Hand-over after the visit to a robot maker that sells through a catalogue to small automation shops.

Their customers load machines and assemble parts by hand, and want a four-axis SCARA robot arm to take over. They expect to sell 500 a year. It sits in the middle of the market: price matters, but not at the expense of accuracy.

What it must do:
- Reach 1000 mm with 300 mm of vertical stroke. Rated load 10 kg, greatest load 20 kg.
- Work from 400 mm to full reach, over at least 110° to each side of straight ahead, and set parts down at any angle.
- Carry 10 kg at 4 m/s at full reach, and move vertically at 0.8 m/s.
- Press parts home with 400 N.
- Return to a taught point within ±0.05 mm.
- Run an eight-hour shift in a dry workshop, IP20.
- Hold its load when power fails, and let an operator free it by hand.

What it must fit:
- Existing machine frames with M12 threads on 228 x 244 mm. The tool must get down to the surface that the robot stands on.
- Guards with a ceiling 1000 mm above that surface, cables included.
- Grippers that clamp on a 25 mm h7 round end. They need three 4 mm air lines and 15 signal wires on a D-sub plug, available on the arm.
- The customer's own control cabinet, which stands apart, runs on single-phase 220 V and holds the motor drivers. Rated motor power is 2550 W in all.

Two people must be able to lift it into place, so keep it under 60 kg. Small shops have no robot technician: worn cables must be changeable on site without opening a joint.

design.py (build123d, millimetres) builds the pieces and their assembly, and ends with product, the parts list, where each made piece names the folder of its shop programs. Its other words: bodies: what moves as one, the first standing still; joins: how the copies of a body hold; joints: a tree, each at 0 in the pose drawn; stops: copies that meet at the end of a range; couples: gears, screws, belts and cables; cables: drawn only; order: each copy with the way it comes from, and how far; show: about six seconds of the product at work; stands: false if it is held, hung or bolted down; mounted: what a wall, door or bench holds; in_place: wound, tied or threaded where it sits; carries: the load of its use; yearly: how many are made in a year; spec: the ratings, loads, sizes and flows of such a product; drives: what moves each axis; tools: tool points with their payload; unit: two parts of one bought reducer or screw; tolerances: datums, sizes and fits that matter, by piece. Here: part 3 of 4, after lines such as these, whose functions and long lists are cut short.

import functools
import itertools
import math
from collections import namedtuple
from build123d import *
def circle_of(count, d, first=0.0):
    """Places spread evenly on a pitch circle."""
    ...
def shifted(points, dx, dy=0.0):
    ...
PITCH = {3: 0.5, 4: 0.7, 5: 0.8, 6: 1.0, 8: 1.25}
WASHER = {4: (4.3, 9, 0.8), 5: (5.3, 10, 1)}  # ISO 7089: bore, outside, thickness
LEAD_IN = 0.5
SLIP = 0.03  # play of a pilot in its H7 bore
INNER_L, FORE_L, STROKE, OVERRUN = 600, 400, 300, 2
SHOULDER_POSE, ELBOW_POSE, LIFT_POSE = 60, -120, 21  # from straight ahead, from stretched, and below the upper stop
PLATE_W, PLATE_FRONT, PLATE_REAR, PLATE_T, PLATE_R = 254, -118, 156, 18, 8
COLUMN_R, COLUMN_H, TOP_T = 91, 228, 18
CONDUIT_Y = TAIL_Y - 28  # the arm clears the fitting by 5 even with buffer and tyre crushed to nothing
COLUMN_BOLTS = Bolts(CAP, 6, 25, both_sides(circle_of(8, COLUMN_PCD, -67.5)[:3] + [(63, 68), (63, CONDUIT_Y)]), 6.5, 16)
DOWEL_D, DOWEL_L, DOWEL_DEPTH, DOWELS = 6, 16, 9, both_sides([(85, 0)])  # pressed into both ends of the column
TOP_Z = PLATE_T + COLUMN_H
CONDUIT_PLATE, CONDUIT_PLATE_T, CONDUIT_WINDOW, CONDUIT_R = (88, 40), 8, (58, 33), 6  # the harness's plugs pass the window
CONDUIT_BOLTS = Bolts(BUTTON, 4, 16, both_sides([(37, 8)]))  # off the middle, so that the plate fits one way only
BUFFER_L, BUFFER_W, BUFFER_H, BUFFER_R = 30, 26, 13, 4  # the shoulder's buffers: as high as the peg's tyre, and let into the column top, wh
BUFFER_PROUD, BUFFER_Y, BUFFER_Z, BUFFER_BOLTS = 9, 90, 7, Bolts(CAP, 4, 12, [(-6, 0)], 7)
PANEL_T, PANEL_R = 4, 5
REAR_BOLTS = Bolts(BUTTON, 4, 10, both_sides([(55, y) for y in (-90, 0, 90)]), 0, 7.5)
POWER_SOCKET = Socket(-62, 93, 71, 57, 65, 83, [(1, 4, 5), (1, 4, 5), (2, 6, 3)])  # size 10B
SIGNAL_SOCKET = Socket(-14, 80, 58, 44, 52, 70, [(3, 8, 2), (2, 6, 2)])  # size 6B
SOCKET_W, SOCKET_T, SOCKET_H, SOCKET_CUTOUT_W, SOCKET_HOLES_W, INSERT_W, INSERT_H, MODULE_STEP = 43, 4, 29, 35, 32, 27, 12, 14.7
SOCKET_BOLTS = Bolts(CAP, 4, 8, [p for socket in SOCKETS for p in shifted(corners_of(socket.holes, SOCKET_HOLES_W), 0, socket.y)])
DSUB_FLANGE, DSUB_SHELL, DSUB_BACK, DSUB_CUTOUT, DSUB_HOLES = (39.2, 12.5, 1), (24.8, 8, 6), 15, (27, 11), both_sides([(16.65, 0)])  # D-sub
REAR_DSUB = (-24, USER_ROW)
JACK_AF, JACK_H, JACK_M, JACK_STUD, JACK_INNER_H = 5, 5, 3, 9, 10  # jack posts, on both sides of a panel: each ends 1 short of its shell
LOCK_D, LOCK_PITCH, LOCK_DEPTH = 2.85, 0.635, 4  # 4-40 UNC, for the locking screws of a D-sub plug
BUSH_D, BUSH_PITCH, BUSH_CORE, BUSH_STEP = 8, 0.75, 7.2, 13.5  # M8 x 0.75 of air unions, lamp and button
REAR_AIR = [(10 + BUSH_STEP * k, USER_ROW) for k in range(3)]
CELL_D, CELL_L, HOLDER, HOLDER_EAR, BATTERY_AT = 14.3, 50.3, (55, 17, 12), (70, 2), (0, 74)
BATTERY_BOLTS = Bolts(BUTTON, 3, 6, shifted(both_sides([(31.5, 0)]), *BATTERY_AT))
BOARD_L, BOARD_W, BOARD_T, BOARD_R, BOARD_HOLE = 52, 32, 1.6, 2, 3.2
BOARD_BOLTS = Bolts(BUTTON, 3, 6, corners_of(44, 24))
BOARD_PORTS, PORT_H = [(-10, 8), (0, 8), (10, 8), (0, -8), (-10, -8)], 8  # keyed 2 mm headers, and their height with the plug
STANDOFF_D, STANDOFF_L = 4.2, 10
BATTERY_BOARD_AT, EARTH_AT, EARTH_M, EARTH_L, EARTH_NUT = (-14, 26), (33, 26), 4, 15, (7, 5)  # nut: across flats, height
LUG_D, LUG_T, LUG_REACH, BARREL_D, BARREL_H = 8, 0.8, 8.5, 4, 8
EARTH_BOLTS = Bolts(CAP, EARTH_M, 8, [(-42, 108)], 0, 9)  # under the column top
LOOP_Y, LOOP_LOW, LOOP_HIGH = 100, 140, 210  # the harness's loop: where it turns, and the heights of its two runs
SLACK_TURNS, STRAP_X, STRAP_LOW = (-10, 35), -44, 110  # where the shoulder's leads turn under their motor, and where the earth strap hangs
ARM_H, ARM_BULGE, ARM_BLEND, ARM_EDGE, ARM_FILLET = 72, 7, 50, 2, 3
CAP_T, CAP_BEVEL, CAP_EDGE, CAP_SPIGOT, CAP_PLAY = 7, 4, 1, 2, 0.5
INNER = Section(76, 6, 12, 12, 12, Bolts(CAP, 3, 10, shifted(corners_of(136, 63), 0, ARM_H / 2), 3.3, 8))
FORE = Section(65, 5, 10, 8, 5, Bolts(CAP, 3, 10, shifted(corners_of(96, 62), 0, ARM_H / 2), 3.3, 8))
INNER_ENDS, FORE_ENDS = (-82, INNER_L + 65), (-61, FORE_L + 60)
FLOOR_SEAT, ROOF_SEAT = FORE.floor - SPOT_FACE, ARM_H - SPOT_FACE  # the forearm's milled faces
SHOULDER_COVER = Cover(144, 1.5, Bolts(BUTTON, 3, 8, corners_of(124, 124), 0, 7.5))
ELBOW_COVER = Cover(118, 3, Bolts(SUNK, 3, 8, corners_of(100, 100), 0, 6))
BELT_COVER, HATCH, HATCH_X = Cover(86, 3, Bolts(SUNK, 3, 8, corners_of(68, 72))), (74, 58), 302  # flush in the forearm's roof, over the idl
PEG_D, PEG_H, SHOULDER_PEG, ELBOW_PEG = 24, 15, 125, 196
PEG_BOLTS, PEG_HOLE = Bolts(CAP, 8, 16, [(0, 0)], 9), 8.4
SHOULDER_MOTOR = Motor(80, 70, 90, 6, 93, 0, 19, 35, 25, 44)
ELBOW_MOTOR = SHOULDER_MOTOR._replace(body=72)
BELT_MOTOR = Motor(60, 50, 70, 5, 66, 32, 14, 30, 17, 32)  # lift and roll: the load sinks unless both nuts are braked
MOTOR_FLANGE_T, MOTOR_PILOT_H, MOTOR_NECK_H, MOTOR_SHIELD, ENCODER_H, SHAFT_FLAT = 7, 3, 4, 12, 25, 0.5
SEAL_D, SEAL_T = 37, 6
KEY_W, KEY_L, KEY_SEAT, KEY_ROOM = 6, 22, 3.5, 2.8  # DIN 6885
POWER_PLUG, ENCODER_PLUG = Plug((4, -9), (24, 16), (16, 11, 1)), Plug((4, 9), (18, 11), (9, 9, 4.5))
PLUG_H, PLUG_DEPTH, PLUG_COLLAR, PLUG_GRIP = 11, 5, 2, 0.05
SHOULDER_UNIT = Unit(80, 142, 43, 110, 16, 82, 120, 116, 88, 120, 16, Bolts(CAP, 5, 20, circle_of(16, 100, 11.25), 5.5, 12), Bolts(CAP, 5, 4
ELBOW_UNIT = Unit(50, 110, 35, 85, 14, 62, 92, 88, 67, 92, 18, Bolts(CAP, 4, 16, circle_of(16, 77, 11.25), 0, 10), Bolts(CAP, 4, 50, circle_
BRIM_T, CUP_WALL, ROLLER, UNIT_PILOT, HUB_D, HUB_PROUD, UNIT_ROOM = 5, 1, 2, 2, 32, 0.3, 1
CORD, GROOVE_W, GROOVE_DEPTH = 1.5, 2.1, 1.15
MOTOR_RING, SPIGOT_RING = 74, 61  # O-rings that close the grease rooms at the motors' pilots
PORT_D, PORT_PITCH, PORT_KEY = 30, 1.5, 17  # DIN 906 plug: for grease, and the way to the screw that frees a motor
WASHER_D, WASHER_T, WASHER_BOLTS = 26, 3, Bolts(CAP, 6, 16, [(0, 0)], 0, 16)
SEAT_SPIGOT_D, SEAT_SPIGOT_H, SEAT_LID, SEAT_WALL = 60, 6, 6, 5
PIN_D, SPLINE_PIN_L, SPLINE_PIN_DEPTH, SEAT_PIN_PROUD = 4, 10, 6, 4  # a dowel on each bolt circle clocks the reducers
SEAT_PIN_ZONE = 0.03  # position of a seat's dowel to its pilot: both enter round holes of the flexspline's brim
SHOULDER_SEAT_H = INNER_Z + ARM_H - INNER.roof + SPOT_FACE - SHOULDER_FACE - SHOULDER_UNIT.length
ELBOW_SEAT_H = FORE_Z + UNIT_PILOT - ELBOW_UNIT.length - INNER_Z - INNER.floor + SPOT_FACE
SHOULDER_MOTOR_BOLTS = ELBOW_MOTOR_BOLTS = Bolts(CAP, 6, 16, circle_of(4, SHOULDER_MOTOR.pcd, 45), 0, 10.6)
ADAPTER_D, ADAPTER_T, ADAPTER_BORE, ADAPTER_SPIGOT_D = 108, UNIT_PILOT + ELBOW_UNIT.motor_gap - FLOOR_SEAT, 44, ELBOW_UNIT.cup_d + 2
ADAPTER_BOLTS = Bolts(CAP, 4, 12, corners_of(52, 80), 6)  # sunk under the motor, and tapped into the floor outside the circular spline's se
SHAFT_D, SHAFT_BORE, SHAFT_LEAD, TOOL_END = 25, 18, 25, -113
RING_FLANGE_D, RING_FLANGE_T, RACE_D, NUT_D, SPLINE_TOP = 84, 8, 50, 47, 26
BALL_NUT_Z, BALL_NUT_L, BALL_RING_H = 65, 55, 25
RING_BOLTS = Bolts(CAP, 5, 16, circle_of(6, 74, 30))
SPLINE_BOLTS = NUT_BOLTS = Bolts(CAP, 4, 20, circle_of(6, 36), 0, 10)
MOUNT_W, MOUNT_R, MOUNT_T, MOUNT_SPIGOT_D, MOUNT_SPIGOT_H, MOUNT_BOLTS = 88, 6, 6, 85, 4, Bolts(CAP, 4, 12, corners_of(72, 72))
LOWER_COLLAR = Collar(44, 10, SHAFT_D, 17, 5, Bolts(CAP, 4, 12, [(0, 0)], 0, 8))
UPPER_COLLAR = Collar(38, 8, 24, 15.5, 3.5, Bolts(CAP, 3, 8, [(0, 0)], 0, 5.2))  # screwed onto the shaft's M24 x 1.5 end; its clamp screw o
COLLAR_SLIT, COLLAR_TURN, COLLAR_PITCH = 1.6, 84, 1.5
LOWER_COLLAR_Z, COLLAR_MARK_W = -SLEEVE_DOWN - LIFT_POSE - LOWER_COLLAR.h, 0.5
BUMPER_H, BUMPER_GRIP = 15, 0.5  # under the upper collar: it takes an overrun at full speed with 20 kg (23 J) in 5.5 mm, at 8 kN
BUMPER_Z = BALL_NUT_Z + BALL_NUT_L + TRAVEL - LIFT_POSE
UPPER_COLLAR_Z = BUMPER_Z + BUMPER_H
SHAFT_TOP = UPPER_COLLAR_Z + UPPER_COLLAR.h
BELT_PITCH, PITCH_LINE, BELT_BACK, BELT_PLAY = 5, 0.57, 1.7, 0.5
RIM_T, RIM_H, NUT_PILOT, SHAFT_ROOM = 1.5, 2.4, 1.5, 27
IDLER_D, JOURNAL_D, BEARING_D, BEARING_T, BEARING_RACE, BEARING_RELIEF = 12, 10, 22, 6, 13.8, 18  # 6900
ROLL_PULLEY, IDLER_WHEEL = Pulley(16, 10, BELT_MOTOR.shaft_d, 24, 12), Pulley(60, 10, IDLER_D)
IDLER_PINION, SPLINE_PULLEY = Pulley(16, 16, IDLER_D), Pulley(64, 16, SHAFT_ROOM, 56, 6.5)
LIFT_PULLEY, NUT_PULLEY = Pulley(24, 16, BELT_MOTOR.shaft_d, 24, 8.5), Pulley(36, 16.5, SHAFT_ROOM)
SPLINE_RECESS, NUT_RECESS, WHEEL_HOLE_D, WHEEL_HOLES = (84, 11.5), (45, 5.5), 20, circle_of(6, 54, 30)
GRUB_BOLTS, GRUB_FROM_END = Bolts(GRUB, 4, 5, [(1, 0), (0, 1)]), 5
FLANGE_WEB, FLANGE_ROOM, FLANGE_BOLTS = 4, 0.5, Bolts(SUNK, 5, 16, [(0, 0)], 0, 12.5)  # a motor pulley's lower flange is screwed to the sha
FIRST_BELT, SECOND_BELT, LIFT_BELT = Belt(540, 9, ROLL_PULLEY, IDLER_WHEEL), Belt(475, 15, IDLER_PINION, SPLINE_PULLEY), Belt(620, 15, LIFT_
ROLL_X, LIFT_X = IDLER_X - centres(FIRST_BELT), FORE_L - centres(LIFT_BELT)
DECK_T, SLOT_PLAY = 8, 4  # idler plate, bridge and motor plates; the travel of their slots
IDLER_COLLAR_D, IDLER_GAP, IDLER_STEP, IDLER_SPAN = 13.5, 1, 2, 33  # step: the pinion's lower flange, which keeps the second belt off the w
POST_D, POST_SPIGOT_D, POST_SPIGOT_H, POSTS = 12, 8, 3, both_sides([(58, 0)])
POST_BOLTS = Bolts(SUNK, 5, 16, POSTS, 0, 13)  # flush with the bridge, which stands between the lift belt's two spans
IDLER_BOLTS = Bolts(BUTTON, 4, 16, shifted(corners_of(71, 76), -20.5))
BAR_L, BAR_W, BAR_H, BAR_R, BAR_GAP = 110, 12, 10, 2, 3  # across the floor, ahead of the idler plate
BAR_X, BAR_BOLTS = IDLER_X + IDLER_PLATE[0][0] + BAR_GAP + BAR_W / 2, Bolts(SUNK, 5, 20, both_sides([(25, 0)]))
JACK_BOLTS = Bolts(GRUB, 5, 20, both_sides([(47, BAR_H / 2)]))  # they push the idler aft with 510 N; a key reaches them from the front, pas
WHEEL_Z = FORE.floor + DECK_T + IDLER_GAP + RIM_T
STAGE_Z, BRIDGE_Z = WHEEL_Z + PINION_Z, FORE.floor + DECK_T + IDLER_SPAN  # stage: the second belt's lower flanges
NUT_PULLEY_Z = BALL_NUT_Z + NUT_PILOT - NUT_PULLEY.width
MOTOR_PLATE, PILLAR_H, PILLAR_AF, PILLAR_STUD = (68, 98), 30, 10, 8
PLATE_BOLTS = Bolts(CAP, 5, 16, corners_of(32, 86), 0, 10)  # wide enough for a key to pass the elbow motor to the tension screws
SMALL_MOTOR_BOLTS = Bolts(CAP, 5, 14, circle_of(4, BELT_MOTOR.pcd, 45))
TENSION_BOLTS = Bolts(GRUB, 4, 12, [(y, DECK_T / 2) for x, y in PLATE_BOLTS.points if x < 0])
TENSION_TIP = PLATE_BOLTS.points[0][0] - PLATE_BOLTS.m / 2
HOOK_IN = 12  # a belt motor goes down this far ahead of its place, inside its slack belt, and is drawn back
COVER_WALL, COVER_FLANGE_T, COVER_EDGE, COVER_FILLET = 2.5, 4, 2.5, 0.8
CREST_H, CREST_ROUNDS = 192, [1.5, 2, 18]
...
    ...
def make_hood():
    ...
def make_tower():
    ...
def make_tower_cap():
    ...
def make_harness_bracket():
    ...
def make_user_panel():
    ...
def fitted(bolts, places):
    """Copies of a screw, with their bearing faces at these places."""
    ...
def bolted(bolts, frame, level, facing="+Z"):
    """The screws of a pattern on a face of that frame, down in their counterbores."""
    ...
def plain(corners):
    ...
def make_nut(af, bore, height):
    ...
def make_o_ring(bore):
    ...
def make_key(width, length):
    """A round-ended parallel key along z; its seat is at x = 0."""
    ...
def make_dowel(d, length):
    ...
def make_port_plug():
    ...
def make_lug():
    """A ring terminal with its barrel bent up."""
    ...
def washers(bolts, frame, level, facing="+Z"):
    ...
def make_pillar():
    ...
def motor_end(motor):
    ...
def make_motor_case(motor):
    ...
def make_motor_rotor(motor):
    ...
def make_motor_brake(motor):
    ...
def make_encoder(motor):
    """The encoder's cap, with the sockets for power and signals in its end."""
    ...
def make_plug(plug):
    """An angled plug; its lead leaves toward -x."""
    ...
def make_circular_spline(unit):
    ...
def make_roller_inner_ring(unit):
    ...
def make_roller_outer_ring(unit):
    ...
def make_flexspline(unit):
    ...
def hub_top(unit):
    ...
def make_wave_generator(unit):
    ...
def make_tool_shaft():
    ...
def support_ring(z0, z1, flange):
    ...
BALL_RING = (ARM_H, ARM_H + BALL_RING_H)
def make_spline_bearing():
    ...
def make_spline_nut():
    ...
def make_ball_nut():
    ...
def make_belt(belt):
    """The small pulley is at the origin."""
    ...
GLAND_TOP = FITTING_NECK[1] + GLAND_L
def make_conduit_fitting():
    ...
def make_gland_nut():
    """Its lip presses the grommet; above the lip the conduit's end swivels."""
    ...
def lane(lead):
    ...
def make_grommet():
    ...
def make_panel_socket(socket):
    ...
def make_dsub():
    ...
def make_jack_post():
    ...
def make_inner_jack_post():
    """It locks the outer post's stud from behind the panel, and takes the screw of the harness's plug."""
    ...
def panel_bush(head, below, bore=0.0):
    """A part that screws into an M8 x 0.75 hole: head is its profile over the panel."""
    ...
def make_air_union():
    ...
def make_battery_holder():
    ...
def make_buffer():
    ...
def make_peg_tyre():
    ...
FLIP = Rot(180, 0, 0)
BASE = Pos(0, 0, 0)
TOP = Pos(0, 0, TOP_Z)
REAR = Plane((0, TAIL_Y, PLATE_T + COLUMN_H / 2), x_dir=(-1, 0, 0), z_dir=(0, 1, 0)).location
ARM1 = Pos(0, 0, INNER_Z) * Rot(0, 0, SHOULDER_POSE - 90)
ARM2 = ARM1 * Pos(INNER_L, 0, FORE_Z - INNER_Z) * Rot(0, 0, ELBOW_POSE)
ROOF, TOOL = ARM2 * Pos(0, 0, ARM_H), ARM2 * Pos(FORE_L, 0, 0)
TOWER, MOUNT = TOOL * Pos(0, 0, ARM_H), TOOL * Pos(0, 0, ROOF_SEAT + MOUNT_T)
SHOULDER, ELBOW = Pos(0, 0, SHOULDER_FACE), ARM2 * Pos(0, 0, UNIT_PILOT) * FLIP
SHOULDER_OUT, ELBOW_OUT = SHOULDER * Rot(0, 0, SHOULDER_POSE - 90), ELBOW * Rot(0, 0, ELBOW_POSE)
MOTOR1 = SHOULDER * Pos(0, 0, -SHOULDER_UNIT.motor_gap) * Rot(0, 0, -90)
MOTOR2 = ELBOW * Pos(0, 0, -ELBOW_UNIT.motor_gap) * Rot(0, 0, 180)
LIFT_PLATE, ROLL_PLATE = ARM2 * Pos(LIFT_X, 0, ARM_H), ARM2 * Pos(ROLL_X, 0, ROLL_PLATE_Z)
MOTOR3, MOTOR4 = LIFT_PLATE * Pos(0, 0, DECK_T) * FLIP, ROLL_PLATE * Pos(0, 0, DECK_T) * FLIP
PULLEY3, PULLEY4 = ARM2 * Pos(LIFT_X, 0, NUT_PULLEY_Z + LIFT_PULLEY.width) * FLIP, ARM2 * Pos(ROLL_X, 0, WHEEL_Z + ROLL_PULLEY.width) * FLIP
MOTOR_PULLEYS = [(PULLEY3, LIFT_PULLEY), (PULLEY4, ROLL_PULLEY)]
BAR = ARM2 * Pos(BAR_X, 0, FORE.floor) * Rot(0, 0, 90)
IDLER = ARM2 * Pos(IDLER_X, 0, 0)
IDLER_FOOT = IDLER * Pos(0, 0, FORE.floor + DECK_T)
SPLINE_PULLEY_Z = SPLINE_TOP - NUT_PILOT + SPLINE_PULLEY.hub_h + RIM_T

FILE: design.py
LOWER, UPPER = TOOL * Pos(0, 0, LOWER_COLLAR_Z) * Rot(0, 0, COLLAR_TURN), TOOL * Pos(0, 0, UPPER_COLLAR_Z)
USER = ROOF * Pos(0, 0, USER_PANEL_Z + PANEL_T)
FITTINGS = [TOP * Pos(0, CONDUIT_Y, TOP_T), USER]
ARCH_ACROSS = (USER.position - FITTINGS[0].position).cross(Vector(0, 0, 1)).normalized()  # square to the conduit's plane
ARCH_TURN = Vector(-1, 0, 0).get_signed_angle(ARCH_ACROSS, Vector(0, 0, 1))  # of that plane, from straight ahead
GROMMETS = [FITTINGS[0] * Plane((0, 0, GROMMET_T), x_dir=(0, 1, 0), z_dir=(0, 0, -1)).location, USER]  # with both notches at their marks, the leads are untwisted at shoulder 0, elbow 0
BUFFER_SEATS = [TOP * Pos(*at, BUFFER_Z) * Rot(0, 0, turn) for at, turn in zip(BUFFERS, (0, 180))]
BATTERY = REAR * Pos(*BATTERY_AT) * FLIP
BATTERY_BOARD = REAR * Pos(*BATTERY_BOARD_AT, PANEL_T - STANDOFF_L) * FLIP
BRAKE_BOARD = ROOF * Plane((BRACKET_X - STANDOFF_L, 0, BRAKE_BOARD_Z), x_dir=(0, -1, 0), z_dir=(-1, 0, 0)).location
STUDS = [REAR * Pos(*EARTH_AT) * FLIP, ROOF * seats([BRACKET_EARTH], BRACKET_X - BRACKET_T, "-X")[0]]  # on the faces that the lugs lie on
LUGS = [*[STUDS[0] * Pos(0, 0, k * LUG_T) * Rot(0, 0, 90 * (k + 1)) for k in range(3)], TOP * Pos(*EARTH_BOLTS.points[0]) * FLIP, STUDS[1]]
PORT_SEATS = [SHOULDER_OUT * Pos(0, 0, SHOULDER_UNIT.length + SHOULDER_SEAT_H + SEAT_SPIGOT_H), ELBOW_OUT * Pos(0, 0, ELBOW_UNIT.length + ELBOW_SEAT_H + SEAT_SPIGOT_H)]
DSUBS = [REAR * Pos(*REAR_DSUB, PANEL_T), USER * Pos(*USER_DSUB) * Rot(0, 0, 90)]
PEGS = [ARM1 * Pos(SHOULDER_PEG, 0, 0) * FLIP, ARM2 * Pos(ELBOW_PEG, 0, 0) * FLIP]
MOTORS = {"Shoulder": (SHOULDER_MOTOR, MOTOR1), "Elbow": (ELBOW_MOTOR, MOTOR2), "Lift": (BELT_MOTOR, MOTOR3), "Roll": (BELT_MOTOR, MOTOR4)}


def plug_seat(name, plug):
    motor, frame = MOTORS[name]
    return frame * seats([plug.at], motor_end(motor) - PLUG_COLLAR, "-Z")[0]


def seat_pin(unit, frame, height):
    return frame * Pos(*pin_at(unit.outer)[0], unit.length - SEAT_PIN_PROUD) * make_dowel(PIN_D, height + 2 * SEAT_PIN_PROUD)


def cap_frames(frame, ends):
    return [frame * Plane((x, 0, 0), x_dir=(0, way, 0), z_dir=(way, 0, 0)).location for x, way in zip(ends, (-1, 1))]


def key_frame(frame):
    return frame * Pos(SHOULDER_MOTOR.shaft_d / 2 - KEY_SEAT, 0, SHOULDER_MOTOR.shaft_l - 2 - KEY_L / 2)


def copies(part, places):
    return [place * part for place in places]


if __name__ == "__main__":
    washer_seats = [SHOULDER * Pos(0, 0, hub_top(SHOULDER_UNIT)), ELBOW * Pos(0, 0, hub_top(ELBOW_UNIT))]
    bearing_seats = [IDLER_FOOT * Pos(0, 0, z) for z in (-BEARING_T, IDLER_SPAN)]

    ring_lift = CORD / 2 - GROOVE_DEPTH
    assembly = Compound(children=[
        BASE * make_base_plate(),  # Base plate-1
        Pos(0, 0, PLATE_T) * make_column(),  # Column-1
        TOP * make_column_top(),  # Column top-1
        *copies(make_dowel(DOWEL_D, DOWEL_L), seats(DOWELS, PLATE_T + DOWEL_DEPTH, "-Z") + seats(DOWELS, TOP_Z - DOWEL_DEPTH)),  # Dowel
        *bolted(COLUMN_BOLTS, BASE, 0, "-Z"),  # Foot screw
        *bolted(COLUMN_BOLTS, TOP, TOP_T),  # Column top screw
        *copies(make_buffer(), BUFFER_SEATS),  # Stop buffer
        *[screw for frame in BUFFER_SEATS for screw in bolted(BUFFER_BOLTS, frame, BUFFER_H)],  # Buffer screw
        FITTINGS[0] * Pos(0, 0, -CONDUIT_PLATE_T) * make_conduit_plate(),  # Conduit plate-1
        *bolted(CONDUIT_BOLTS, FITTINGS[0], 0),  # Conduit plate screw
        *copies(make_conduit_fitting(), [FITTINGS[0], FITTINGS[1] * Rot(0, 0, FITTING_TURN)]),  # Conduit fitting
        *copies(make_gland_nut(), FITTINGS),  # Gland nut
        *copies(make_grommet(), GROMMETS),  # Harness grommet
        REAR * make_rear_panel(),  # Rear panel-1
        *bolted(REAR_BOLTS, REAR, PANEL_T),  # Rear panel screw
        REAR * Pos(0, POWER_SOCKET.y, PANEL_T) * Rot(0, 0, 180) * make_panel_socket(POWER_SOCKET),  # Power socket-1
        REAR * Pos(0, SIGNAL_SOCKET.y, PANEL_T) * make_panel_socket(SIGNAL_SOCKET),  # Signal socket-1
        *bolted(SOCKET_BOLTS, REAR, PANEL_T + SOCKET_T),  # Socket screw
        *copies(make_dsub(), DSUBS),  # User socket
        *copies(make_jack_post(), [frame * place for frame in DSUBS for place in seats(DSUB_HOLES, DSUB_FLANGE[2])]),  # Jack post
        *copies(make_inner_jack_post(), [frame * place for frame in DSUBS for place in seats(DSUB_HOLES, -PANEL_T, "-Z")]),  # Inner jack post
        *copies(make_air_union(), [REAR * Pos(*at, PANEL_T) for at in REAR_AIR] + [USER * Pos(*at) for at in USER_AIR]),  # Air union
        BATTERY * make_battery_holder(),  # Battery holder-1
        BATTERY * Pos(-CELL_L / 2, 0, HOLDER_EAR[1] + CELL_D / 2) * Rot(0, 90, 0) * plain([(0, 0), (CELL_D / 2, 0, 0.4), (CELL_D / 2, CELL_L - 1.2, 0.4), (2.5, CELL_L - 1.2), (2.5, CELL_L), (0, CELL_L)]),  # Battery-1
        *bolted(BATTERY_BOLTS, REAR, -HOLDER_EAR[1], "-Z"),  # Battery screw
        BATTERY_BOARD * make_battery_board(),  # Battery board-1
        BRAKE_BOARD * make_brake_board(),  # Brake board-1
        *copies(plain(sleeve(BOARD_BOLTS.m, STANDOFF_D, 0, STANDOFF_L)), [frame * Pos(*at, -STANDOFF_L) for frame in (BATTERY_BOARD, BRAKE_BOARD) for at in BOARD_BOLTS.points]),  # Standoff
        *[screw for frame in (BATTERY_BOARD, BRAKE_BOARD) for screw in bolted(BOARD_BOLTS, frame, BOARD_T)],  # Board screw
        *copies(plain([(0, 0), (EARTH_M / 2, 0), (EARTH_M / 2, EARTH_L, LEAD_IN), (0, EARTH_L)]), [stud * Pos(0, 0, -t) for stud, t in zip(STUDS, (PANEL_T, BRACKET_T))]),  # Earth stud
        *copies(make_lug(), LUGS),  # Earth lug
        *copies(make_nut(EARTH_NUT[0], EARTH_M, EARTH_NUT[1]), [stud * Pos(0, 0, count * LUG_T) for stud, count in zip(STUDS, (3, 1))]),  # Earth nut
        *bolted(EARTH_BOLTS, TOP, -LUG_T, "-Z"),  # Earth screw
        MOTOR1 * make_motor_case(SHOULDER_MOTOR),  # Shoulder motor-1
        MOTOR1 * make_motor_rotor(SHOULDER_MOTOR),  # Shoulder rotor-1
        MOTOR1 * make_encoder(SHOULDER_MOTOR),  # Shoulder encoder-1
        *bolted(SHOULDER_MOTOR_BOLTS, TOP, -MOTOR_FLANGE_T, "-Z"),  # Shoulder motor screw
        SHOULDER * make_circular_spline(SHOULDER_UNIT),  # Shoulder circular spline-1
        SHOULDER * make_roller_inner_ring(SHOULDER_UNIT),  # Shoulder bearing inner ring-1
        SHOULDER_OUT * make_roller_outer_ring(SHOULDER_UNIT),  # Shoulder bearing outer ring-1
        SHOULDER_OUT * make_flexspline(SHOULDER_UNIT),  # Shoulder flexspline-1
        SHOULDER * Rot(0, 0, -90) * make_wave_generator(SHOULDER_UNIT),  # Shoulder wave generator-1
        SHOULDER * Pos(0, 0, -ring_lift) * make_o_ring(SHOULDER_UNIT.face_ring),  # Shoulder face O-ring-1
        SHOULDER * Pos(0, 0, SHOULDER_UNIT.length + ring_lift) * make_o_ring(SHOULDER_UNIT.brim_ring),  # Shoulder brim O-ring-1
        *bolted(SHOULDER_UNIT.inner, TOP, 0, "-Z"),  # Shoulder spline screw
        SHOULDER_OUT * Pos(0, 0, SHOULDER_UNIT.length) * make_shoulder_seat(),  # Shoulder seat-1
        seat_pin(SHOULDER_UNIT, SHOULDER_OUT, SHOULDER_SEAT_H),  # Shoulder seat pin-1
        *copies(make_dowel(PIN_D, SPLINE_PIN_L), [frame * Pos(*pin_at(unit.inner)[0], -SPLINE_PIN_L / 2) for frame, unit in ((SHOULDER, SHOULDER_UNIT), (ELBOW, ELBOW_UNIT))]),  # Spline pin
        *bolted(SHOULDER_UNIT.outer, ARM1, ARM_H),  # Shoulder arm screw
        *copies(plain(sleeve(SHOULDER_MOTOR.neck_d, SEAL_D, MOTOR_PILOT_H - SEAL_T, MOTOR_PILOT_H)), [MOTOR1, MOTOR2]),  # Shaft seal
        *copies(make_o_ring(MOTOR_RING), [frame * Pos(0, 0, -ring_lift) for frame in (MOTOR1, MOTOR2)]),  # Motor O-ring
        *copies(make_port_plug(), PORT_SEATS),  # Grease plug
        *copies(make_key(KEY_W, KEY_L), [key_frame(MOTOR1), key_frame(MOTOR2)]),  # Motor key
        *copies(make_generator_washer(), washer_seats),  # Generator washer
        *[screw for frame in washer_seats for screw in bolted(WASHER_BOLTS, frame, WASHER_T)],  # Generator screw
        ARM1 * make_inner_arm(),  # Inner arm-1
        *copies(make_inner_arm_cap(), cap_frames(ARM1, INNER_ENDS)),  # Inner arm cap
        *[screw for frame in cap_frames(ARM1, INNER_ENDS) for screw in bolted(INNER.cap_bolts, frame, CAP_T)],  # Inner cap screw
        ARM1 * Pos(0, 0, ARM_H - SHOULDER_COVER.t) * make_shoulder_cover(),  # Shoulder cover-1
        *bolted(SHOULDER_COVER.bolts, ARM1, ARM_H),  # Shoulder cover screw
        ARM1 * Pos(INNER_L, 0, ELBOW_COVER.t) * FLIP * make_elbow_cover(),  # Elbow cover-1
        *bolted(ELBOW_COVER.bolts, ARM1 * Pos(INNER_L, 0, 0), 0, "-Z"),  # Elbow cover screw
        *copies(make_stop_peg(), PEGS),  # Stop peg
        *[screw for frame in PEGS for screw in bolted(PEG_BOLTS, frame, PEG_H)],  # Peg screw
        *copies(make_peg_tyre(), PEGS),  # Peg tyre
        ELBOW_OUT * Pos(0, 0, ELBOW_UNIT.length) * make_elbow_seat(),  # Elbow seat-1
        seat_pin(ELBOW_UNIT, ELBOW_OUT, ELBOW_SEAT_H),  # Elbow seat pin-1
        *bolted(ELBOW_UNIT.outer, ARM1 * Pos(INNER_L, 0, 0), 0, "-Z"),  # Elbow arm screw
        ELBOW * make_circular_spline(ELBOW_UNIT),  # Elbow circular spline-1
        ELBOW * make_roller_inner_ring(ELBOW_UNIT),  # Elbow bearing inner ring-1
        ELBOW_OUT * make_roller_outer_ring(ELBOW_UNIT),  # Elbow bearing outer ring-1
        ELBOW_OUT * make_flexspline(ELBOW_UNIT),  # Elbow flexspline-1
        ELBOW * Rot(0, 0, 180) * make_wave_generator(ELBOW_UNIT),  # Elbow wave generator-1
        ELBOW * Pos(0, 0, -ring_lift) * make_o_ring(ELBOW_UNIT.face_ring),  # Elbow face O-ring-1
        ELBOW * Pos(0, 0, ELBOW_UNIT.length + ring_lift) * make_o_ring(ELBOW_UNIT.brim_ring),  # Elbow brim O-ring-1
        *bolted(ELBOW_UNIT.inner, ARM2, FLOOR_SEAT),  # Elbow spline screw
        ARM2 * Pos(0, 0, FLOOR_SEAT) * make_elbow_motor_flange(),  # Elbow motor flange-1
        *bolted(ADAPTER_BOLTS, ARM2, FLOOR_SEAT + ADAPTER_T),  # Elbow flange screw
        ARM2 * Pos(0, 0, FLOOR_SEAT + SPIGOT_GROOVE_Z) * make_o_ring(SPIGOT_RING),  # Spigot O-ring-1
        MOTOR2 * make_motor_case(ELBOW_MOTOR),  # Elbow motor-1
        MOTOR2 * make_motor_rotor(ELBOW_MOTOR),  # Elbow rotor-1
        MOTOR2 * make_encoder(ELBOW_MOTOR),  # Elbow encoder-1
        *bolted(ELBOW_MOTOR_BOLTS, MOTOR2, -MOTOR_FLANGE_T, "-Z"),  # Elbow motor screw
        ARM2 * make_forearm(),  # Forearm-1
        *copies(make_forearm_cap(), cap_frames(ARM2, FORE_ENDS)),  # Forearm cap
        *[screw for frame in cap_frames(ARM2, FORE_ENDS) for screw in bolted(FORE.cap_bolts, frame, CAP_T)],  # Forearm cap screw
        ROOF * Pos(HATCH_X, 0, -BELT_COVER.t) * make_belt_cover(),  # Belt cover-1
        *bolted(BELT_COVER.bolts, ROOF * Pos(HATCH_X, 0, 0), 0),  # Belt cover screw
        TOOL * make_tool_shaft(),  # Tool shaft-1
        TOOL * make_spline_bearing(),  # Spline bearing-1
        TOOL * make_spline_nut(),  # Spline nut-1
        *bolted(RING_BOLTS, TOOL, FLOOR_SEAT + RING_FLANGE_T),  # Spline bearing screw
        TOOL * Pos(0, 0, SPLINE_PULLEY_Z) * make_spline_pulley(),  # Spline pulley-1
        *bolted(SPLINE_BOLTS, TOOL, SPLINE_PULLEY_Z + SPLINE_PULLEY.width - SPLINE_RECESS[1]),  # Spline pulley screw
        MOUNT * Pos(0, 0, -MOUNT_T) * make_nut_mount(),  # Nut mount-1
        *bolted(MOUNT_BOLTS, MOUNT, 0),  # Mount screw
        TOOL * support_ring(*BALL_RING, ROOF_SEAT + MOUNT_T),  # Ball nut bearing-1
        TOOL * make_ball_nut(),  # Ball nut-1
        *bolted(RING_BOLTS, MOUNT, RING_FLANGE_T),  # Nut bearing screw
        TOOL * Pos(0, 0, NUT_PULLEY_Z) * make_nut_pulley(),  # Nut pulley-1
        *bolted(NUT_BOLTS, TOOL, NUT_PULLEY_Z - RIM_T + NUT_RECESS[1], "-Z"),  # Nut pulley screw
        LOWER * make_lower_collar(),  # Lower collar-1
        *fitted(LOWER_COLLAR.bolts, [LOWER * place for place in clamp_seat(LOWER_COLLAR, -LOWER_COLLAR.seat)]),  # Lower collar screw
        UPPER * make_upper_collar(),  # Upper collar-1
        *fitted(UPPER_COLLAR.bolts, [UPPER * place for place in clamp_seat(UPPER_COLLAR, -UPPER_COLLAR.seat)]),  # Upper collar screw
        TOOL * Pos(0, 0, BUMPER_Z) * plain(sleeve(SHAFT_D - BUMPER_GRIP, UPPER_COLLAR.d, 0, BUMPER_H)),  # Lift bumper-1
        IDLER * Pos(0, 0, FORE.floor) * make_idler_plate(),  # Idler plate-1
        IDLER * Pos(0, 0, BRIDGE_Z + DECK_T) * FLIP * make_idler_bridge(),  # Idler bridge-1
        *copies(make_idler_post(), [IDLER_FOOT * Pos(*at) for at in POSTS]),  # Idler post
        *bolted(POST_BOLTS, IDLER, FORE.floor, "-Z"),  # Post foot screw
        *bolted(POST_BOLTS, IDLER, BRIDGE_Z + DECK_T),  # Bridge screw
        *bolted(IDLER_BOLTS, IDLER, 0, "-Z"),  # Idler screw
        *washers(IDLER_BOLTS, IDLER, WASHER[IDLER_BOLTS.m][2], "-Z"),  # Idler washer
        *copies(plain(sleeve(BEARING_RACE, BEARING_D, 0, BEARING_T)), bearing_seats),  # Idler bearing outer ring
        *copies(plain(sleeve(JOURNAL_D, BEARING_RACE, 0, BEARING_T)), bearing_seats),  # Idler bearing inner ring
        IDLER_FOOT * make_idler_shaft(),  # Idler shaft-1
        IDLER * Pos(0, 0, WHEEL_Z) * make_idler_wheel(),  # Idler wheel-1
        BAR * make_tension_bar(),  # Tension bar-1
        *bolted(BAR_BOLTS, BAR, -FORE.floor, "-Z"),  # Tension bar screw
        *bolted(JACK_BOLTS, BAR, BAR_W / 2 + BAR_GAP - JACK_BOLTS.length, "-Y"),  # Idler tension screw
        ARM2 * Pos(ROLL_X, 0, WHEEL_Z + BELT_PLAY) * make_belt(FIRST_BELT),  # First roll belt-1
        IDLER * Pos(0, 0, STAGE_Z + BELT_PLAY) * make_belt(SECOND_BELT),  # Second roll belt-1
        ARM2 * Pos(LIFT_X, 0, NUT_PULLEY_Z + BELT_PLAY) * make_belt(LIFT_BELT),  # Lift belt-1
        *copies(make_pillar(), [ARM2 * Pos(*at, FORE.floor) for at in shifted(PLATE_BOLTS.points, ROLL_X)]),  # Motor pillar
        *copies(make_motor_plate(), [LIFT_PLATE, ROLL_PLATE]),  # Motor plate
        *[screw for frame in (LIFT_PLATE, ROLL_PLATE) for screw in bolted(PLATE_BOLTS, frame, DECK_T + WASHER[PLATE_BOLTS.m][2])],  # Motor plate screw
        *[washer for frame in (LIFT_PLATE, ROLL_PLATE) for washer in washers(PLATE_BOLTS, frame, DECK_T)],  # Motor plate washer
        *[screw for frame in (LIFT_PLATE, ROLL_PLATE) for screw in bolted(TENSION_BOLTS, frame, TENSION_TIP - TENSION_BOLTS.length, "-X")],  # Tension screw
        *[screw for frame in (MOTOR3, MOTOR4) for screw in bolted(SMALL_MOTOR_BOLTS, frame, -MOTOR_FLANGE_T, "-Z")],  # Small motor screw
        MOTOR3 * make_motor_case(BELT_MOTOR),  # Lift motor-1
        MOTOR3 * make_motor_rotor(BELT_MOTOR),  # Lift rotor-1
        MOTOR3 * make_motor_brake(BELT_MOTOR),  # Lift brake-1
        MOTOR3 * make_encoder(BELT_MOTOR),  # Lift encoder-1
        PULLEY3 * make_lift_motor_pulley(),  # Lift motor pulley-1
        PULLEY3 * Pos(0, 0, LIFT_PULLEY.width) * make_lift_pulley_flange(),  # Lift pulley flange-1
        MOTOR4 * make_motor_case(BELT_MOTOR),  # Roll motor-1
        MOTOR4 * make_motor_rotor(BELT_MOTOR),  # Roll rotor-1
        MOTOR4 * make_motor_brake(BELT_MOTOR),  # Roll brake-1
        MOTOR4 * make_encoder(BELT_MOTOR),  # Roll encoder-1
        PULLEY4 * make_roll_motor_pulley(),  # Roll motor pulley-1
        PULLEY4 * Pos(0, 0, ROLL_PULLEY.width) * make_roll_pulley_flange(),  # Roll pulley flange-1
        *[screw for frame, pulley in MOTOR_PULLEYS for screw in bolted(FLANGE_BOLTS, frame, pulley.width + flange_recess(pulley) + FLANGE_WEB)],  # Pulley flange screw
        *fitted(GRUB_BOLTS, [frame * place for frame, pulley in MOTOR_PULLEYS for place in grub_seats(pulley, pulley.bore / 2 - SHAFT_FLAT + GRUB_BOLTS.length)]),  # Pulley set screw
        *copies(make_plug(POWER_PLUG), [plug_seat(name, POWER_PLUG) for name in MOTORS]),  # Motor plug
        *copies(make_plug(ENCODER_PLUG), [plug_seat(name, ENCODER_PLUG) for name in MOTORS]),  # Encoder plug
        ROOF * make_harness_bracket(),  # Harness bracket-1
        *bolted(BRACKET_BOLTS, ROOF, BRACKET_T),  # Bracket screw
        USER * Pos(0, 0, -PANEL_T) * make_user_panel(),  # User panel-1
        *bolted(USER_PANEL_BOLTS, USER, 0),  # User panel screw
        USER * Pos(0, 0, -PANEL_T - LOCKNUT_T) * make_nut(LOCKNUT_AF, FITTING_THREAD, LOCKNUT_T),  # Conduit locknut-1
        USER * Pos(*LAMP_AT) * panel_bush([(5, 0), (5, 1.5), (3.5, 1.5), (3, 4), (1.5, 5)], 16),  # Lamp-1
        USER * Pos(*BUTTON_AT) * panel_bush([(5.5, 0), (5.5, 2), (3.5, 2), (3.5, 5, 0.5)], 18),  # Brake button-1
        ROOF * make_hood(),  # Hood-1
        *bolted(HOOD_BOLTS, ROOF, COVER_FLANGE_T),  # Hood screw
        *bolted(CREST_BOLTS, ROOF, CREST_H),  # Crest screw
        TOWER * make_tower(),  # Tower-1
        TOWER * Pos(0, 0, TOWER_H) * make_tower_cap(),  # Tower cap-1
        *bolted(TOWER_BOLTS, TOWER, COVER_FLANGE_T),  # Tower screw
    ])


# The product


def point(frame, x=0.0, y=0.0, z=0.0):
    return [round(v, 3) for v in (frame * Pos(x, y, z)).position]


def way(frame, x, y, z):
    return [round(v, 5) for v in ((frame * Pos(x, y, z)).position - frame.position).normalized()]


def thread(m, at, z0, z1, male=False, pitch=None):
    return {"male": male, "d": m, "pitch": pitch or PITCH[m], "from": [*at, z0], "to": [*at, z1]}


def bush_thread(below):
    return [thread(BUSH_D, (0, 0), 0, -below, True, BUSH_PITCH)]


def made(name, material, finish, **more):
    return {name: {"folder": name.lower().replace(" ", "_"), "material": material, "finish": finish, **more}}


def bought(name, what, material, finish, grams, threads=()):
    return {name: {"bought": what, "material": material, "finish": finish, "grams": grams, **({"threads": list(threads)} if threads else {})}}


def servo(name, motor, what, grams):
    end = WASHER_BOLTS if motor.frame == SHOULDER_MOTOR.frame else FLANGE_BOLTS
    tap = [thread(end.m, (0, 0), motor.shaft_l, motor.shaft_l - end.thread)]
    return {**bought(f"{name} motor", what, "steel", "black paint", grams[0]), **bought(f"{name} rotor", what, "steel", "steel", grams[1], tap), **bought(f"{name} encoder", what, "PBT-GF30", "dark grey plastic", grams[2])}


def toothed_belt(name, belt):
    return bought(name, f"high-performance toothed belt HTD {belt.length}-5M-{belt.width}", "rubber CR", "black rubber", round(belt.length * belt.width * 0.004))


def reducer(name, unit, what, grams):
    top = unit.length - BRIM_T
    return {**bought(f"{name} circular spline", what, "steel", "blackened steel", grams[0], [thread(unit.inner.m, at, 0, unit.inner.thread) for at in unit.inner.points]),
            **bought(f"{name} bearing inner ring", what, "steel", "steel", grams[1]),
            **bought(f"{name} bearing outer ring", what, "steel", "blackened steel", grams[2], [thread(unit.outer.m, at, top, top - unit.outer.thread) for at in unit.outer.points]),
            **bought(f"{name} flexspline", what, "steel", "steel", grams[3]), **bought(f"{name} wave generator", what, "steel", "steel", grams[4]),
            f"{name} face O-ring": {"bought": f"ORING {unit.face_ring}x{CORD}"}, f"{name} brim O-ring": {"bought": f"ORING {unit.brim_ring}x{CORD}"}}


# each kind of screw: its pattern, and how often the pattern occurs
SCREWS = {
    "Foot screw": (COLUMN_BOLTS, 1), "Column top screw": (COLUMN_BOLTS, 1), "Rear panel screw": (REAR_BOLTS, 1), "Socket screw": (SOCKET_BOLTS, 1), "Buffer screw": (BUFFER_BOLTS, 2),
    "Battery screw": (BATTERY_BOLTS, 1), "Board screw": (BOARD_BOLTS, 2), "Shoulder motor screw": (SHOULDER_MOTOR_BOLTS, 1), "Shoulder spline screw": (SHOULDER_UNIT.inner, 1),
    "Shoulder arm screw": (SHOULDER_UNIT.outer, 1), "Generator screw": (WASHER_BOLTS, 2), "Inner cap screw": (INNER.cap_bolts, 2), "Shoulder cover screw": (SHOULDER_COVER.bolts, 1),
    "Elbow cover screw": (ELBOW_COVER.bolts, 1), "Peg screw": (PEG_BOLTS, 2), "Elbow arm screw": (ELBOW_UNIT.outer, 1), "Elbow spline screw": (ELBOW_UNIT.inner, 1),
    "Elbow motor screw": (ELBOW_MOTOR_BOLTS, 1), "Forearm cap screw": (FORE.cap_bolts, 2), "Spline bearing screw": (RING_BOLTS, 1), "Spline pulley screw": (SPLINE_BOLTS, 1),
    "Mount screw": (MOUNT_BOLTS, 1), "Nut bearing screw": (RING_BOLTS, 1), "Nut pulley screw": (NUT_BOLTS, 1), "Lower collar screw": (LOWER_COLLAR.bolts, 1),
    "Upper collar screw": (UPPER_COLLAR.bolts, 1), "Post foot screw": (POST_BOLTS, 1), "Bridge screw": (POST_BOLTS, 1), "Idler screw": (IDLER_BOLTS, 1),
    "Motor plate screw": (PLATE_BOLTS, 2), "Tension screw": (TENSION_BOLTS, 2), "Small motor screw": (SMALL_MOTOR_BOLTS, 2), "Pulley set screw": (GRUB_BOLTS, 2),
    "Bracket screw": (BRACKET_BOLTS, 1), "User panel screw": (USER_PANEL_BOLTS, 1), "Hood screw": (HOOD_BOLTS, 1), "Crest screw": (CREST_BOLTS, 1), "Tower screw": (TOWER_BOLTS, 1),
    "Earth screw": (EARTH_BOLTS, 1), "Conduit plate screw": (CONDUIT_BOLTS, 1), "Belt cover screw": (BELT_COVER.bolts, 1), "Tension bar screw": (BAR_BOLTS, 1),
    "Idler tension screw": (JACK_BOLTS, 1), "Pulley flange screw": (FLANGE_BOLTS, 2), "Elbow flange screw": (ADAPTER_BOLTS, 1),
}
BLACK_SCREWS = ("Inner cap screw", "Forearm cap screw", "Column top screw")


def run(name, first, last):
    return [f"{name}-{k}" for k in range(first, last + 1)]


def screws(name, which=None):
    """All copies of a kind of screw, or those of one occurrence of its pattern."""
    count, times = len(SCREWS[name][0].points), SCREWS[name][1]
    return run(name, 1, count * times) if which is None else run(name, (which - 1) * count + 1, which * count)


def one(*names):
    return [f"{name}-1" for name in names]


def put(names, direction=None, travel=0):
    return {"put": [names] if isinstance(names, str) else names, **({"from": direction, "travel": travel} if direction else {})}


def group(name, steps, direction, travel):
    return [{"group": name, "steps": steps}, put(f"@{name}", direction, travel)]


def unit_parts(name):
    return one(*[f"{name} {part}" for part in ("circular spline", "bearing inner ring", "bearing outer ring", "flexspline", "wave generator")])

def motor_parts(name):
    return one(f"{name} motor", f"{name} rotor", f"{name} encoder")


def plugs(k):
    return [f"Motor plug-{k}", f"Encoder plug-{k}"]


def gland(k):
    return [put(f"Conduit fitting-{k}", ABOVE, 20), put(f"Harness grommet-{k}", ABOVE, 30), put(f"Gland nut-{k}", ABOVE, 20)]


def stop_peg(k):
    return [put(f"Stop peg-{k}", BELOW, 30), put(f"Peg screw-{k}", BELOW, 35), put(f"Peg tyre-{k}", BELOW, 20)]


def seat_tolerances(unit):
    """A seat's dowel hole is placed from the face and the pilot that meet the flexspline's brim."""
    face, pilot, hole = [0, unit.brim_ring / 2, 0], [0, (unit.brim_d - SLIP) / 2, -UNIT_PILOT / 2], [pin_at(unit.outer)[0][0], PIN_D / 2, PIN_D]
    return {"datums": [face, pilot, hole], "features": [{"at": hole, "size": "H7", "position": SEAT_PIN_ZONE}]}


def pinned_seat(name, travel):
    return group(f"{name.lower()} seat", [put(f"{name} seat-1"), put(f"{name} seat pin-1", ABOVE, 45)], ABOVE, travel)


def belt_motor(name, k, frame):
    """The lift (k = 1) or roll (k = 2) motor with its pulley and plate, built aside, lowered into its belt and drawn back."""
    grubs, drive = zip(screws("Pulley set screw", k), GRUB_BOLTS.points), f"{name.lower()} drive"
    steps = [put(motor_parts(name) + one(f"{name} brake")), put(f"{name} motor pulley-1", BELOW, 40), put(f"{name} pulley flange-1", BELOW, 15), put(screws("Pulley flange screw", k), BELOW, 25),
             *[put(screw, way(frame, *at, 0), 10) for screw, at in grubs], put(f"Motor plate-{k}", BELOW, 50), put(screws("Small motor screw", k), ABOVE, 150), put(plugs(k + 2), ABOVE, 20)]
    return [{"group": drive, "steps": steps}, {"put": [f"@{drive}"], "path": [[HOOK_IN * v for v in AHEAD], [0, 0, 120]]},
            put(run("Motor plate washer", 4 * k - 3, 4 * k), ABOVE, 160), put(screws("Motor plate screw", k), ABOVE, 160), put(screws("Tension screw", k), AFT, 20)]


ABOVE, BELOW, BEHIND, INSIDE = [0, 0, 1], [0, 0, -1], [0, 1, 0], [0, -1, 0]
AHEAD, AFT = way(ARM2, 1, 0, 0), way(ARM2, -1, 0, 0)
ALLOY, EXTRUDED, SHEET, STEEL = "aluminium 6061-T6", "aluminium 6063-T6", "aluminium 5052-H32", "mild steel S235"
BASE_GREY, COLUMN_GREY, ARM_GREY, WHITE = "#a2a3a5 paint", "#a2a3a5 anodised aluminium", "#c9cacc anodised aluminium", "#f4f4f2 plastic"
SCREW_SPLINE = "ball screw spline 25 x 25, hollow, ends machined to order, with rotary ball nut"
CONDUIT_GLAND = "swivel conduit fitting AD34.5, M32 x 1.5, with strain-relief gland"
SPLINE_UNIT = "rotary ball spline nut 25 with support bearing"
BELT_SERVO = "AC servo motor 220 V 400 W 1.27 N m 2.8 A, 6000 rpm at most, two flats and an M5 end hole on its shaft, with 24 V 7 W 1.5 N m holding brake and absolute encoder"


def arch():
    """Stations of the conduit from the base to the hood: body, place, direction."""
    (foot, head), up = [Vector(point(fitting, z=FITTING_H)) for fitting in FITTINGS], Vector(ABOVE)
    places = [foot, *[Vector(foot.X, foot.Y, z) + up.cross(ARCH_ACROSS) * s for s, z in CONDUIT_ARCH], head]
    chords = [b - a for a, b in zip(places, places[1:])]
    ways = [up, *[(a.normalized() * b.length + b.normalized() * a.length).normalized() for a, b in zip(chords, chords[1:])], -up]
    return list(zip(["base"] * 3 + ["inner arm"] * (len(places) - 4) + ["forearm"], places, ways))


def station(body, frame, at, direction):
    return [body, point(frame, *at), way(frame, *direction)]


def cable(d, finish, through):
    return {"d": d, "finish": finish, "through": through}


def u_turn(start, end, out):
    """Half a circle in the column from start to end, which bulges toward out."""
    middle, across = (Vector(start) + Vector(end)) / 2, (Vector(start) - Vector(end)) / 2
    bulge = Vector(out) * across.length
    return [station("base", BASE, middle + across * cos + bulge * sin, bulge * cos - across * sin) for cos, sin in circle_of(8, 2)[:5]]


def through_conduit(lead):
    stations, twist = arch(), SHOULDER_POSE + ELBOW_POSE - 2 * ARCH_TURN
    runs = [0, *itertools.accumulate((b[1] - a[1]).length for a, b in zip(stations, stations[1:]))]
    lanes = [lane(lead._replace(angle=lead.angle + ARCH_TURN + twist * done / runs[-1])) for done in runs]
    return [[body, list(place + ARCH_ACROSS.cross(direction) * out - ARCH_ACROSS * side), list(direction)] for (body, place, direction), (out, side) in zip(stations, lanes)]


def harness(name, start, end):
    """A lead from the rear panel round the loop in the column, and through both grommets and the conduit into the hood."""
    lead = LEADS[name]
    out, x = lane(lead)
    loop = u_turn((x, LOOP_Y, LOOP_LOW + out), (x, LOOP_Y, LOOP_HIGH - out), INSIDE)
    rise = [station("base", BASE, (x, CONDUIT_Y - TOP_Z + LOOP_HIGH, LOOP_HIGH - out), BEHIND), station("base", BASE, (x, CONDUIT_Y + out, TOP_Z), ABOVE)]
    return cable(lead.d, lead.finish, [*start, *loop, *rise, *through_conduit(lead), station("forearm", GROMMETS[1], (*lane(lead), -FITTING_STUB - 1), BELOW), *end])


def from_panel(at, depth):
    """From the back of a part on the rear panel."""
    return [station("base", REAR, (*at, -depth), (0, 0, -1))]


def shoulder_lead(d, finish, at, plug, low, middle):
    """From the rear panel forward under the shoulder motor, and back and up to its plug in an S; low and middle are the (x, z) of two runs."""
    end = into_plug("base", "Shoulder", plug)
    (x, _, z), (front, rear) = end[0][1], SLACK_TURNS
    turns = u_turn((low[0], front, low[1]), (middle[0], front, middle[1]), INSIDE) + u_turn((middle[0], rear, middle[1]), (x, rear, z), BEHIND)
    return cable(d, finish, [*from_panel(at, INSERT), station("base", BASE, (low[0], rear, low[1]), INSIDE), *turns, *end])


def into_plug(body, name, plug):
    return [station(body, plug_seat(name, plug), (-plug.body[0] / 2, 0, PLUG_H / 2), (1, 0, 0))]


def at_lug(body, k, direction):
    return [station(body, LUGS[k], (LUG_REACH, 0, BARREL_H), direction)]


def in_hood(*stations):
    return [station("forearm", ROOF, at, direction) for at, direction in stations]


def to_part(at, depth, y, z):
    """Through the bracket's window at (y, z), and up into the back of a part on the user panel."""
    return in_hood(((BRACKET_X - 20, y, z), (1, 0, 0)), ((*at, USER_PANEL_Z + PANEL_T - depth), ABOVE))


INSERT, PORTS = INSERT_H - PANEL_T, [(*at, BOARD_T + PORT_H) for at in BOARD_PORTS]

product = {
    "name": "STEP four-axis SCARA robot",
    "yearly": 500,
    "pieces": {
        **made("Base plate", STEEL, BASE_GREY), **made("Column", EXTRUDED, COLUMN_GREY), **made("Column top", ALLOY, COLUMN_GREY), **made("Rear panel", STEEL, BASE_GREY), **made("Conduit plate", ALLOY, COLUMN_GREY),
        **made("Inner arm", EXTRUDED, ARM_GREY), **made("Forearm", EXTRUDED, ARM_GREY), **made("Inner arm cap", ALLOY, "#e4e4e4 paint"), **made("Forearm cap", ALLOY, "#e4e4e4 paint"),
        **made("Shoulder cover", SHEET, ARM_GREY), **made("Elbow cover", SHEET, ARM_GREY), **made("Belt cover", SHEET, ARM_GREY), **made("Stop peg", "brass C360", "brass"),
        **made("Shoulder seat", ALLOY, "aluminium"), **made("Elbow seat", ALLOY, "aluminium"), **made("Elbow motor flange", ALLOY, "aluminium"), **made("Generator washer", "steel C45", "blackened steel"),
        **made("Roll motor pulley", ALLOY, "aluminium"), **made("Lift motor pulley", ALLOY, "aluminium"), **made("Idler wheel", ALLOY, "aluminium"),
        **made("Roll pulley flange", ALLOY, "aluminium"), **made("Lift pulley flange", ALLOY, "aluminium"), **made("Tension bar", ALLOY, "aluminium"),
        **made("Spline pulley", ALLOY, "aluminium"), **made("Nut pulley", ALLOY, "aluminium"), **made("Idler shaft", "steel C45", "steel"), **made("Idler post", "stainless steel 303", "stainless steel"),
        **made("Idler plate", ALLOY, "aluminium"), **made("Idler bridge", ALLOY, "aluminium"), **made("Motor plate", ALLOY, "aluminium"), **made("Nut mount", ALLOY, "aluminium"),
        **made("Lower collar", "stainless steel 303", "chrome"), **made("Upper collar", "stainless steel 303", "stainless steel"),
        **made("Hood", "ABS", WHITE), **made("Tower", "ABS", WHITE), **made("Tower cap", "ABS", WHITE),
        **made("Harness bracket", STEEL, "zinc steel"), **made("User panel", STEEL, "zinc steel"), **made("Battery board", "FR4", "green plastic"), **made("Brake board", "FR4", "green plastic"),
        **servo("Shoulder", SHOULDER_MOTOR, "AC servo motor 220 V 1000 W 3.18 N m 6.5 A, 6000 rpm at most, with absolute encoder", (1900, 800, 150)),
        **servo("Elbow", ELBOW_MOTOR, "AC servo motor 220 V 750 W 2.39 N m 4.8 A, 6000 rpm at most, with absolute encoder", (1450, 600, 150)),
        **servo("Lift", BELT_MOTOR, BELT_SERVO, (850, 350, 100)), **bought("Lift brake", BELT_SERVO, "steel", "dark grey paint", 450),
        **servo("Roll", BELT_MOTOR, BELT_SERVO, (850, 350, 100)), **bought("Roll brake", BELT_SERVO, "steel", "dark grey paint", 450),
        **reducer("Shoulder", SHOULDER_UNIT, "strain wave reducer SHG-32-80 with cross roller bearing", (490, 850, 720, 240, 500)),
        **reducer("Elbow", ELBOW_UNIT, "strain wave reducer SHG-25-50 with cross roller bearing", (270, 370, 340, 150, 280)),
        **bought("Tool shaft", SCREW_SPLINE, "steel", "chrome", 980, [thread(UPPER_COLLAR.bore, (0, 0), SHAFT_TOP, UPPER_COLLAR_Z, True, COLLAR_PITCH)]),
        **bought("Ball nut bearing", SCREW_SPLINE, "steel", "steel", 320),
        **bought("Ball nut", SCREW_SPLINE, "steel", "steel", 590, [thread(NUT_BOLTS.m, at, BALL_NUT_Z, BALL_NUT_Z + NUT_BOLTS.thread) for at in NUT_BOLTS.points]),
        **bought("Spline bearing", SPLINE_UNIT, "steel", "chrome", 330),
        **bought("Spline nut", SPLINE_UNIT, "steel", "chrome", 630, [thread(SPLINE_BOLTS.m, at, SPLINE_TOP, SPLINE_TOP - SPLINE_BOLTS.thread) for at in SPLINE_BOLTS.points]),
        **toothed_belt("First roll belt", FIRST_BELT), **toothed_belt("Second roll belt", SECOND_BELT), **toothed_belt("Lift belt", LIFT_BELT),
        **bought("Shaft seal", "radial shaft seal 25 x 37 x 6", "rubber NBR", "black rubber", 6),
        **bought("Motor key", "parallel key DIN 6885 A 6 x 6 x 22", "steel", "steel", 6),
        **bought("Motor pillar", "hexagon pillar M5 x 30, 10 across flats, male and female", "steel", "zinc steel", 21, [thread(PLATE_BOLTS.m, (0, 0), 0, -PILLAR_STUD, True), thread(PLATE_BOLTS.m, (0, 0), PILLAR_H, PILLAR_H - PLATE_BOLTS.thread)]),
        **bought("Motor plug", "keyed angled servo power plug, 4 poles 250 V 25 A and 2 for the brake", "PA6", "black plastic", 12),
        **bought("Encoder plug", "keyed angled round encoder plug, 7 poles, shielded", "PA6", "black plastic", 6),
        **bought("Stop buffer", "polyurethane buffer block 30 x 26 x 13, 90 Shore A, counterbored, with a steel bush for M4", "TPU", "black rubber", 12),
        **bought("Peg tyre", "polyurethane bumper ring 24 x 12.5 x 12, 90 Shore A, natural amber", "TPU", "#b29445 plastic", 5),
        **bought("Lift bumper", "polyurethane bumper ring 38 x 24.5 x 15, 90 Shore A", "TPU", "black rubber", 12),
        **bought("Conduit fitting", CONDUIT_GLAND, "PA6", "black plastic", 15, [thread(FITTING_THREAD, (0, 0), 0, -FITTING_STUB, True, FITTING_PITCH), thread(GLAND_THREAD, (0, 0), FITTING_NECK[1], GLAND_TOP - 1, True, FITTING_PITCH)]),
        **bought("Gland nut", CONDUIT_GLAND, "PA6", "black plastic", 10, [thread(GLAND_THREAD, (0, 0), FITTING_NECK[1], GLAND_TOP, False, FITTING_PITCH)]),
        **bought("Harness grommet", "slit multi-hole gland insert 30 mm", "rubber NBR", "black rubber", 13),
        **bought("Conduit locknut", "locknut M32 x 1.5", "PA6", "black plastic", 5, [thread(FITTING_THREAD, (0, 0), 0, LOCKNUT_T, False, FITTING_PITCH)]),
        **bought("Power socket", "modular heavy-duty panel connector size 10B with one locking lever, 400 V, pins: two modules 4 x 40 A, one 12 x 10 A, and earth", "aluminium", "grey paint", 210),
        **bought("Signal socket", "modular heavy-duty panel connector size 6B with one locking lever, 50 V, sockets: modules of 24 and 12 poles, shielded", "aluminium", "grey paint", 150),
        **bought("User socket", "D-sub 15 feed-through panel connector", "steel", "zinc steel", 9), **bought("Air union", "push-in bulkhead union for 4 mm tube, M8 x 0.75", "brass", "nickel", 6, bush_thread(12)),
        **bought("Jack post", "D-sub jack post, hexagon 5 x 5, 4-40 UNC inside, M3 x 9 stud", "brass", "nickel", 1.2,
                 [thread(JACK_M, (0, 0), 0, -JACK_STUD, True), thread(LOCK_D, (0, 0), JACK_H, JACK_H - LOCK_DEPTH, pitch=LOCK_PITCH)]),
        **bought("Inner jack post", "D-sub jack post, hexagon 5 x 10, 4-40 UNC and M3 inside", "brass", "nickel", 1.3,
                 [thread(JACK_M, (0, 0), 0, JACK_INNER_H / 2), thread(LOCK_D, (0, 0), JACK_INNER_H, JACK_INNER_H - LOCK_DEPTH, pitch=LOCK_PITCH)]),
        **bought("Lamp", "panel lamp LED 24 V, M8 x 0.75", "PC", "#e8a020 plastic", 3, bush_thread(16)), **bought("Brake button", "push button 24 V 1 A, M8 x 0.75", "PA6", "grey plastic", 4, bush_thread(18)),
        **bought("Battery holder", "AA holder with two contacts, two leads and a keyed plug", "PP", "black plastic", 6), **bought("Battery", "primary lithium cell ER14505 (AA) 3.6 V 2.4 Ah", "steel", "#5a3c96 plastic", 18),
        **bought("Earth lug", "angled ring terminal M4 for 1.5 mm2", "copper", "tin", 0.8),
        **bought("Grease plug", "taper screw plug DIN 906 M30 x 1.5 with thread sealant", "steel", "zinc steel", 52, [thread(PORT_D, (0, 0), 0, -SEAT_LID - SEAT_SPIGOT_H, True, PORT_PITCH)]),
        "Motor O-ring": {"bought": f"ORING {MOTOR_RING}x{CORD}"}, "Spigot O-ring": {"bought": f"ORING {SPIGOT_RING}x{CORD}"},
        "Idler washer": {"bought": f"ISO7089 M{IDLER_BOLTS.m}"}, "Motor plate washer": {"bought": f"ISO7089 M{PLATE_BOLTS.m}"},
        "Earth stud": {"bought": f"STUD M{EARTH_M}x{EARTH_L}"}, "Earth nut": {"bought": f"ISO10511 M{EARTH_M}"}, "Standoff": {"bought": f"STANDOFF M{BOARD_BOLTS.m}x{STANDOFF_L}"},
        "Dowel": {"bought": f"ISO2338 {DOWEL_D}x{DOWEL_L}"}, "Spline pin": {"bought": f"ISO2338 {PIN_D}x{SPLINE_PIN_L}"},
        **{f"{name} seat pin": {"bought": f"ISO2338 {PIN_D}x{height + 2 * SEAT_PIN_PROUD}"} for name, height in (("Shoulder", SHOULDER_SEAT_H), ("Elbow", ELBOW_SEAT_H))},
        "Idler bearing inner ring": {"bought": "BEARING 6900"}, "Idler bearing outer ring": {"bought": "BEARING 6900"},
        **{name: {"bought": f"{bolts.kind} M{bolts.m}x{bolts.length}", "finish": "blackened steel" if name in BLACK_SCREWS else "zinc steel"} for name, (bolts, _) in SCREWS.items()},
    },
    "bodies": {
        "base": one("Base plate", "Column", "Column top"),
        "shoulder rotor": one("Shoulder rotor", "Shoulder wave generator", "Motor key", "Generator washer", "Generator screw"),
        "inner arm": one("Inner arm", "Shoulder bearing outer ring", "Shoulder flexspline", "Shoulder brim O-ring", "Shoulder seat", "Shoulder cover", "Elbow cover", "Stop peg", "Peg screw", "Peg tyre",
                         "Shoulder seat pin", "Elbow seat pin", "Elbow seat", "Elbow bearing outer ring", "Elbow flexspline", "Elbow brim O-ring") + run("Inner arm cap", 1, 2) + run("Grease plug", 1, 2)
        + [screw for name in ("Shoulder arm screw", "Inner cap screw", "Shoulder cover screw", "Elbow cover screw", "Elbow arm screw") for screw in screws(name)],
        "forearm": one("Forearm", "Elbow circular spline", "Elbow bearing inner ring", "Elbow face O-ring", "Elbow motor flange", "Elbow motor", "Elbow encoder", "Spline bearing", "Nut mount",
                       "Ball nut bearing", "Idler plate", "Idler bridge", "First roll belt", "Second roll belt", "Lift belt", "Lift motor", "Lift brake", "Lift encoder", "Roll motor", "Roll brake", "Roll encoder",
                       "Spigot O-ring", "Harness bracket", "User panel", "Conduit locknut", "Lamp", "Brake button", "Brake board", "Hood", "Tower", "Tower cap", "Belt cover", "Tension bar")
        + [f"{name}-2" for name in ("Shaft seal", "Stop peg", "Peg screw", "Peg tyre", "Spline pin", "Conduit fitting", "Gland nut", "Harness grommet", "User socket", "Motor O-ring", "Earth stud", "Earth nut")] + ["Earth lug-5"]
        + run("Idler washer", 1, 4) + run("Motor plate washer", 1, 8) + run("Air union", 4, 6) + run("Standoff", 5, 8) + run("Motor plug", 2, 4) + run("Encoder plug", 2, 4) + run("Motor pillar", 1, 4)
        + [copy for name in ("Forearm cap", "Idler post", "Idler bearing outer ring", "Motor plate") for copy in run(name, 1, 2)] + run("Jack post", 3, 4) + run("Inner jack post", 3, 4) + screws("Board screw", 2)
        + [screw for name in ("Elbow spline screw", "Elbow motor screw", "Forearm cap screw", "Spline bearing screw", "Mount screw", "Nut bearing screw", "Post foot screw", "Bridge screw", "Idler screw",
                              "Motor plate screw", "Tension screw", "Small motor screw", "Bracket screw", "User panel screw", "Hood screw", "Crest screw", "Tower screw",
                              "Belt cover screw", "Tension bar screw", "Idler tension screw", "Elbow flange screw") for screw in screws(name)],
        "elbow rotor": one("Elbow rotor", "Elbow wave generator") + ["Motor key-2", "Generator washer-2", "Generator screw-2"],
        "spline nut": one("Spline nut", "Spline pulley") + screws("Spline pulley screw"),
        "shaft": one("Tool shaft", "Lower collar", "Lower collar screw", "Upper collar", "Upper collar screw", "Lift bumper"),
        "ball nut": one("Ball nut", "Nut pulley") + screws("Nut pulley screw"),
        "lift rotor": one("Lift rotor", "Lift motor pulley", "Lift pulley flange") + screws("Pulley set screw", 1) + screws("Pulley flange screw", 1),
        "idler": one("Idler shaft", "Idler wheel") + run("Idler bearing inner ring", 1, 2),
        "roll rotor": one("Roll rotor", "Roll motor pulley", "Roll pulley flange") + screws("Pulley set screw", 2) + screws("Pulley flange screw", 2),
    },
    "joins": [
        ["Tower cap-1", "Tower-1", "glue"], ["Lower collar-1", "Tool shaft-1", "clamp"], ["Upper collar-1", "Tool shaft-1", "clamp"], ["Lift bumper-1", "Tool shaft-1", "press"],
        ["Idler wheel-1", "Idler shaft-1", "press"], *[[f"Peg tyre-{k}", f"{core}-{k}", "press"] for k in (1, 2) for core in ("Stop peg", "Peg screw")],
        *[pair for k, name in ((1, "Shoulder"), (2, "Elbow")) for pair in ([f"Spline pin-{k}", f"{name} circular spline-1", "press"], [f"{name} seat pin-1", f"{name} seat-1", "press"])],
        *[[dowel, "Column-1", "press"] for dowel in run("Dowel", 1, 4)], ["Earth stud-1", "Rear panel-1", "press"], ["Earth stud-2", "Harness bracket-1", "press"],
        ["Battery-1", "Battery holder-1", "snap"], *[[f"Harness grommet-{k}", f"Conduit fitting-{k}", "press"] for k in (1, 2)],
        ["Shaft seal-1", "Shoulder motor-1", "press"], ["Shaft seal-2", "Elbow motor-1", "press"],
        *[[standoff, "Rear panel-1", "press"] for standoff in run("Standoff", 1, 4)], *[[standoff, "Harness bracket-1", "press"] for standoff in run("Standoff", 5, 8)],
        *[[plug, f"{name} encoder-1", "press"] for k, name in enumerate(MOTORS, 1) for plug in plugs(k)],
        *[[ring, "Idler shaft-1", "press"] for ring in run("Idler bearing inner ring", 1, 2)],
    ],
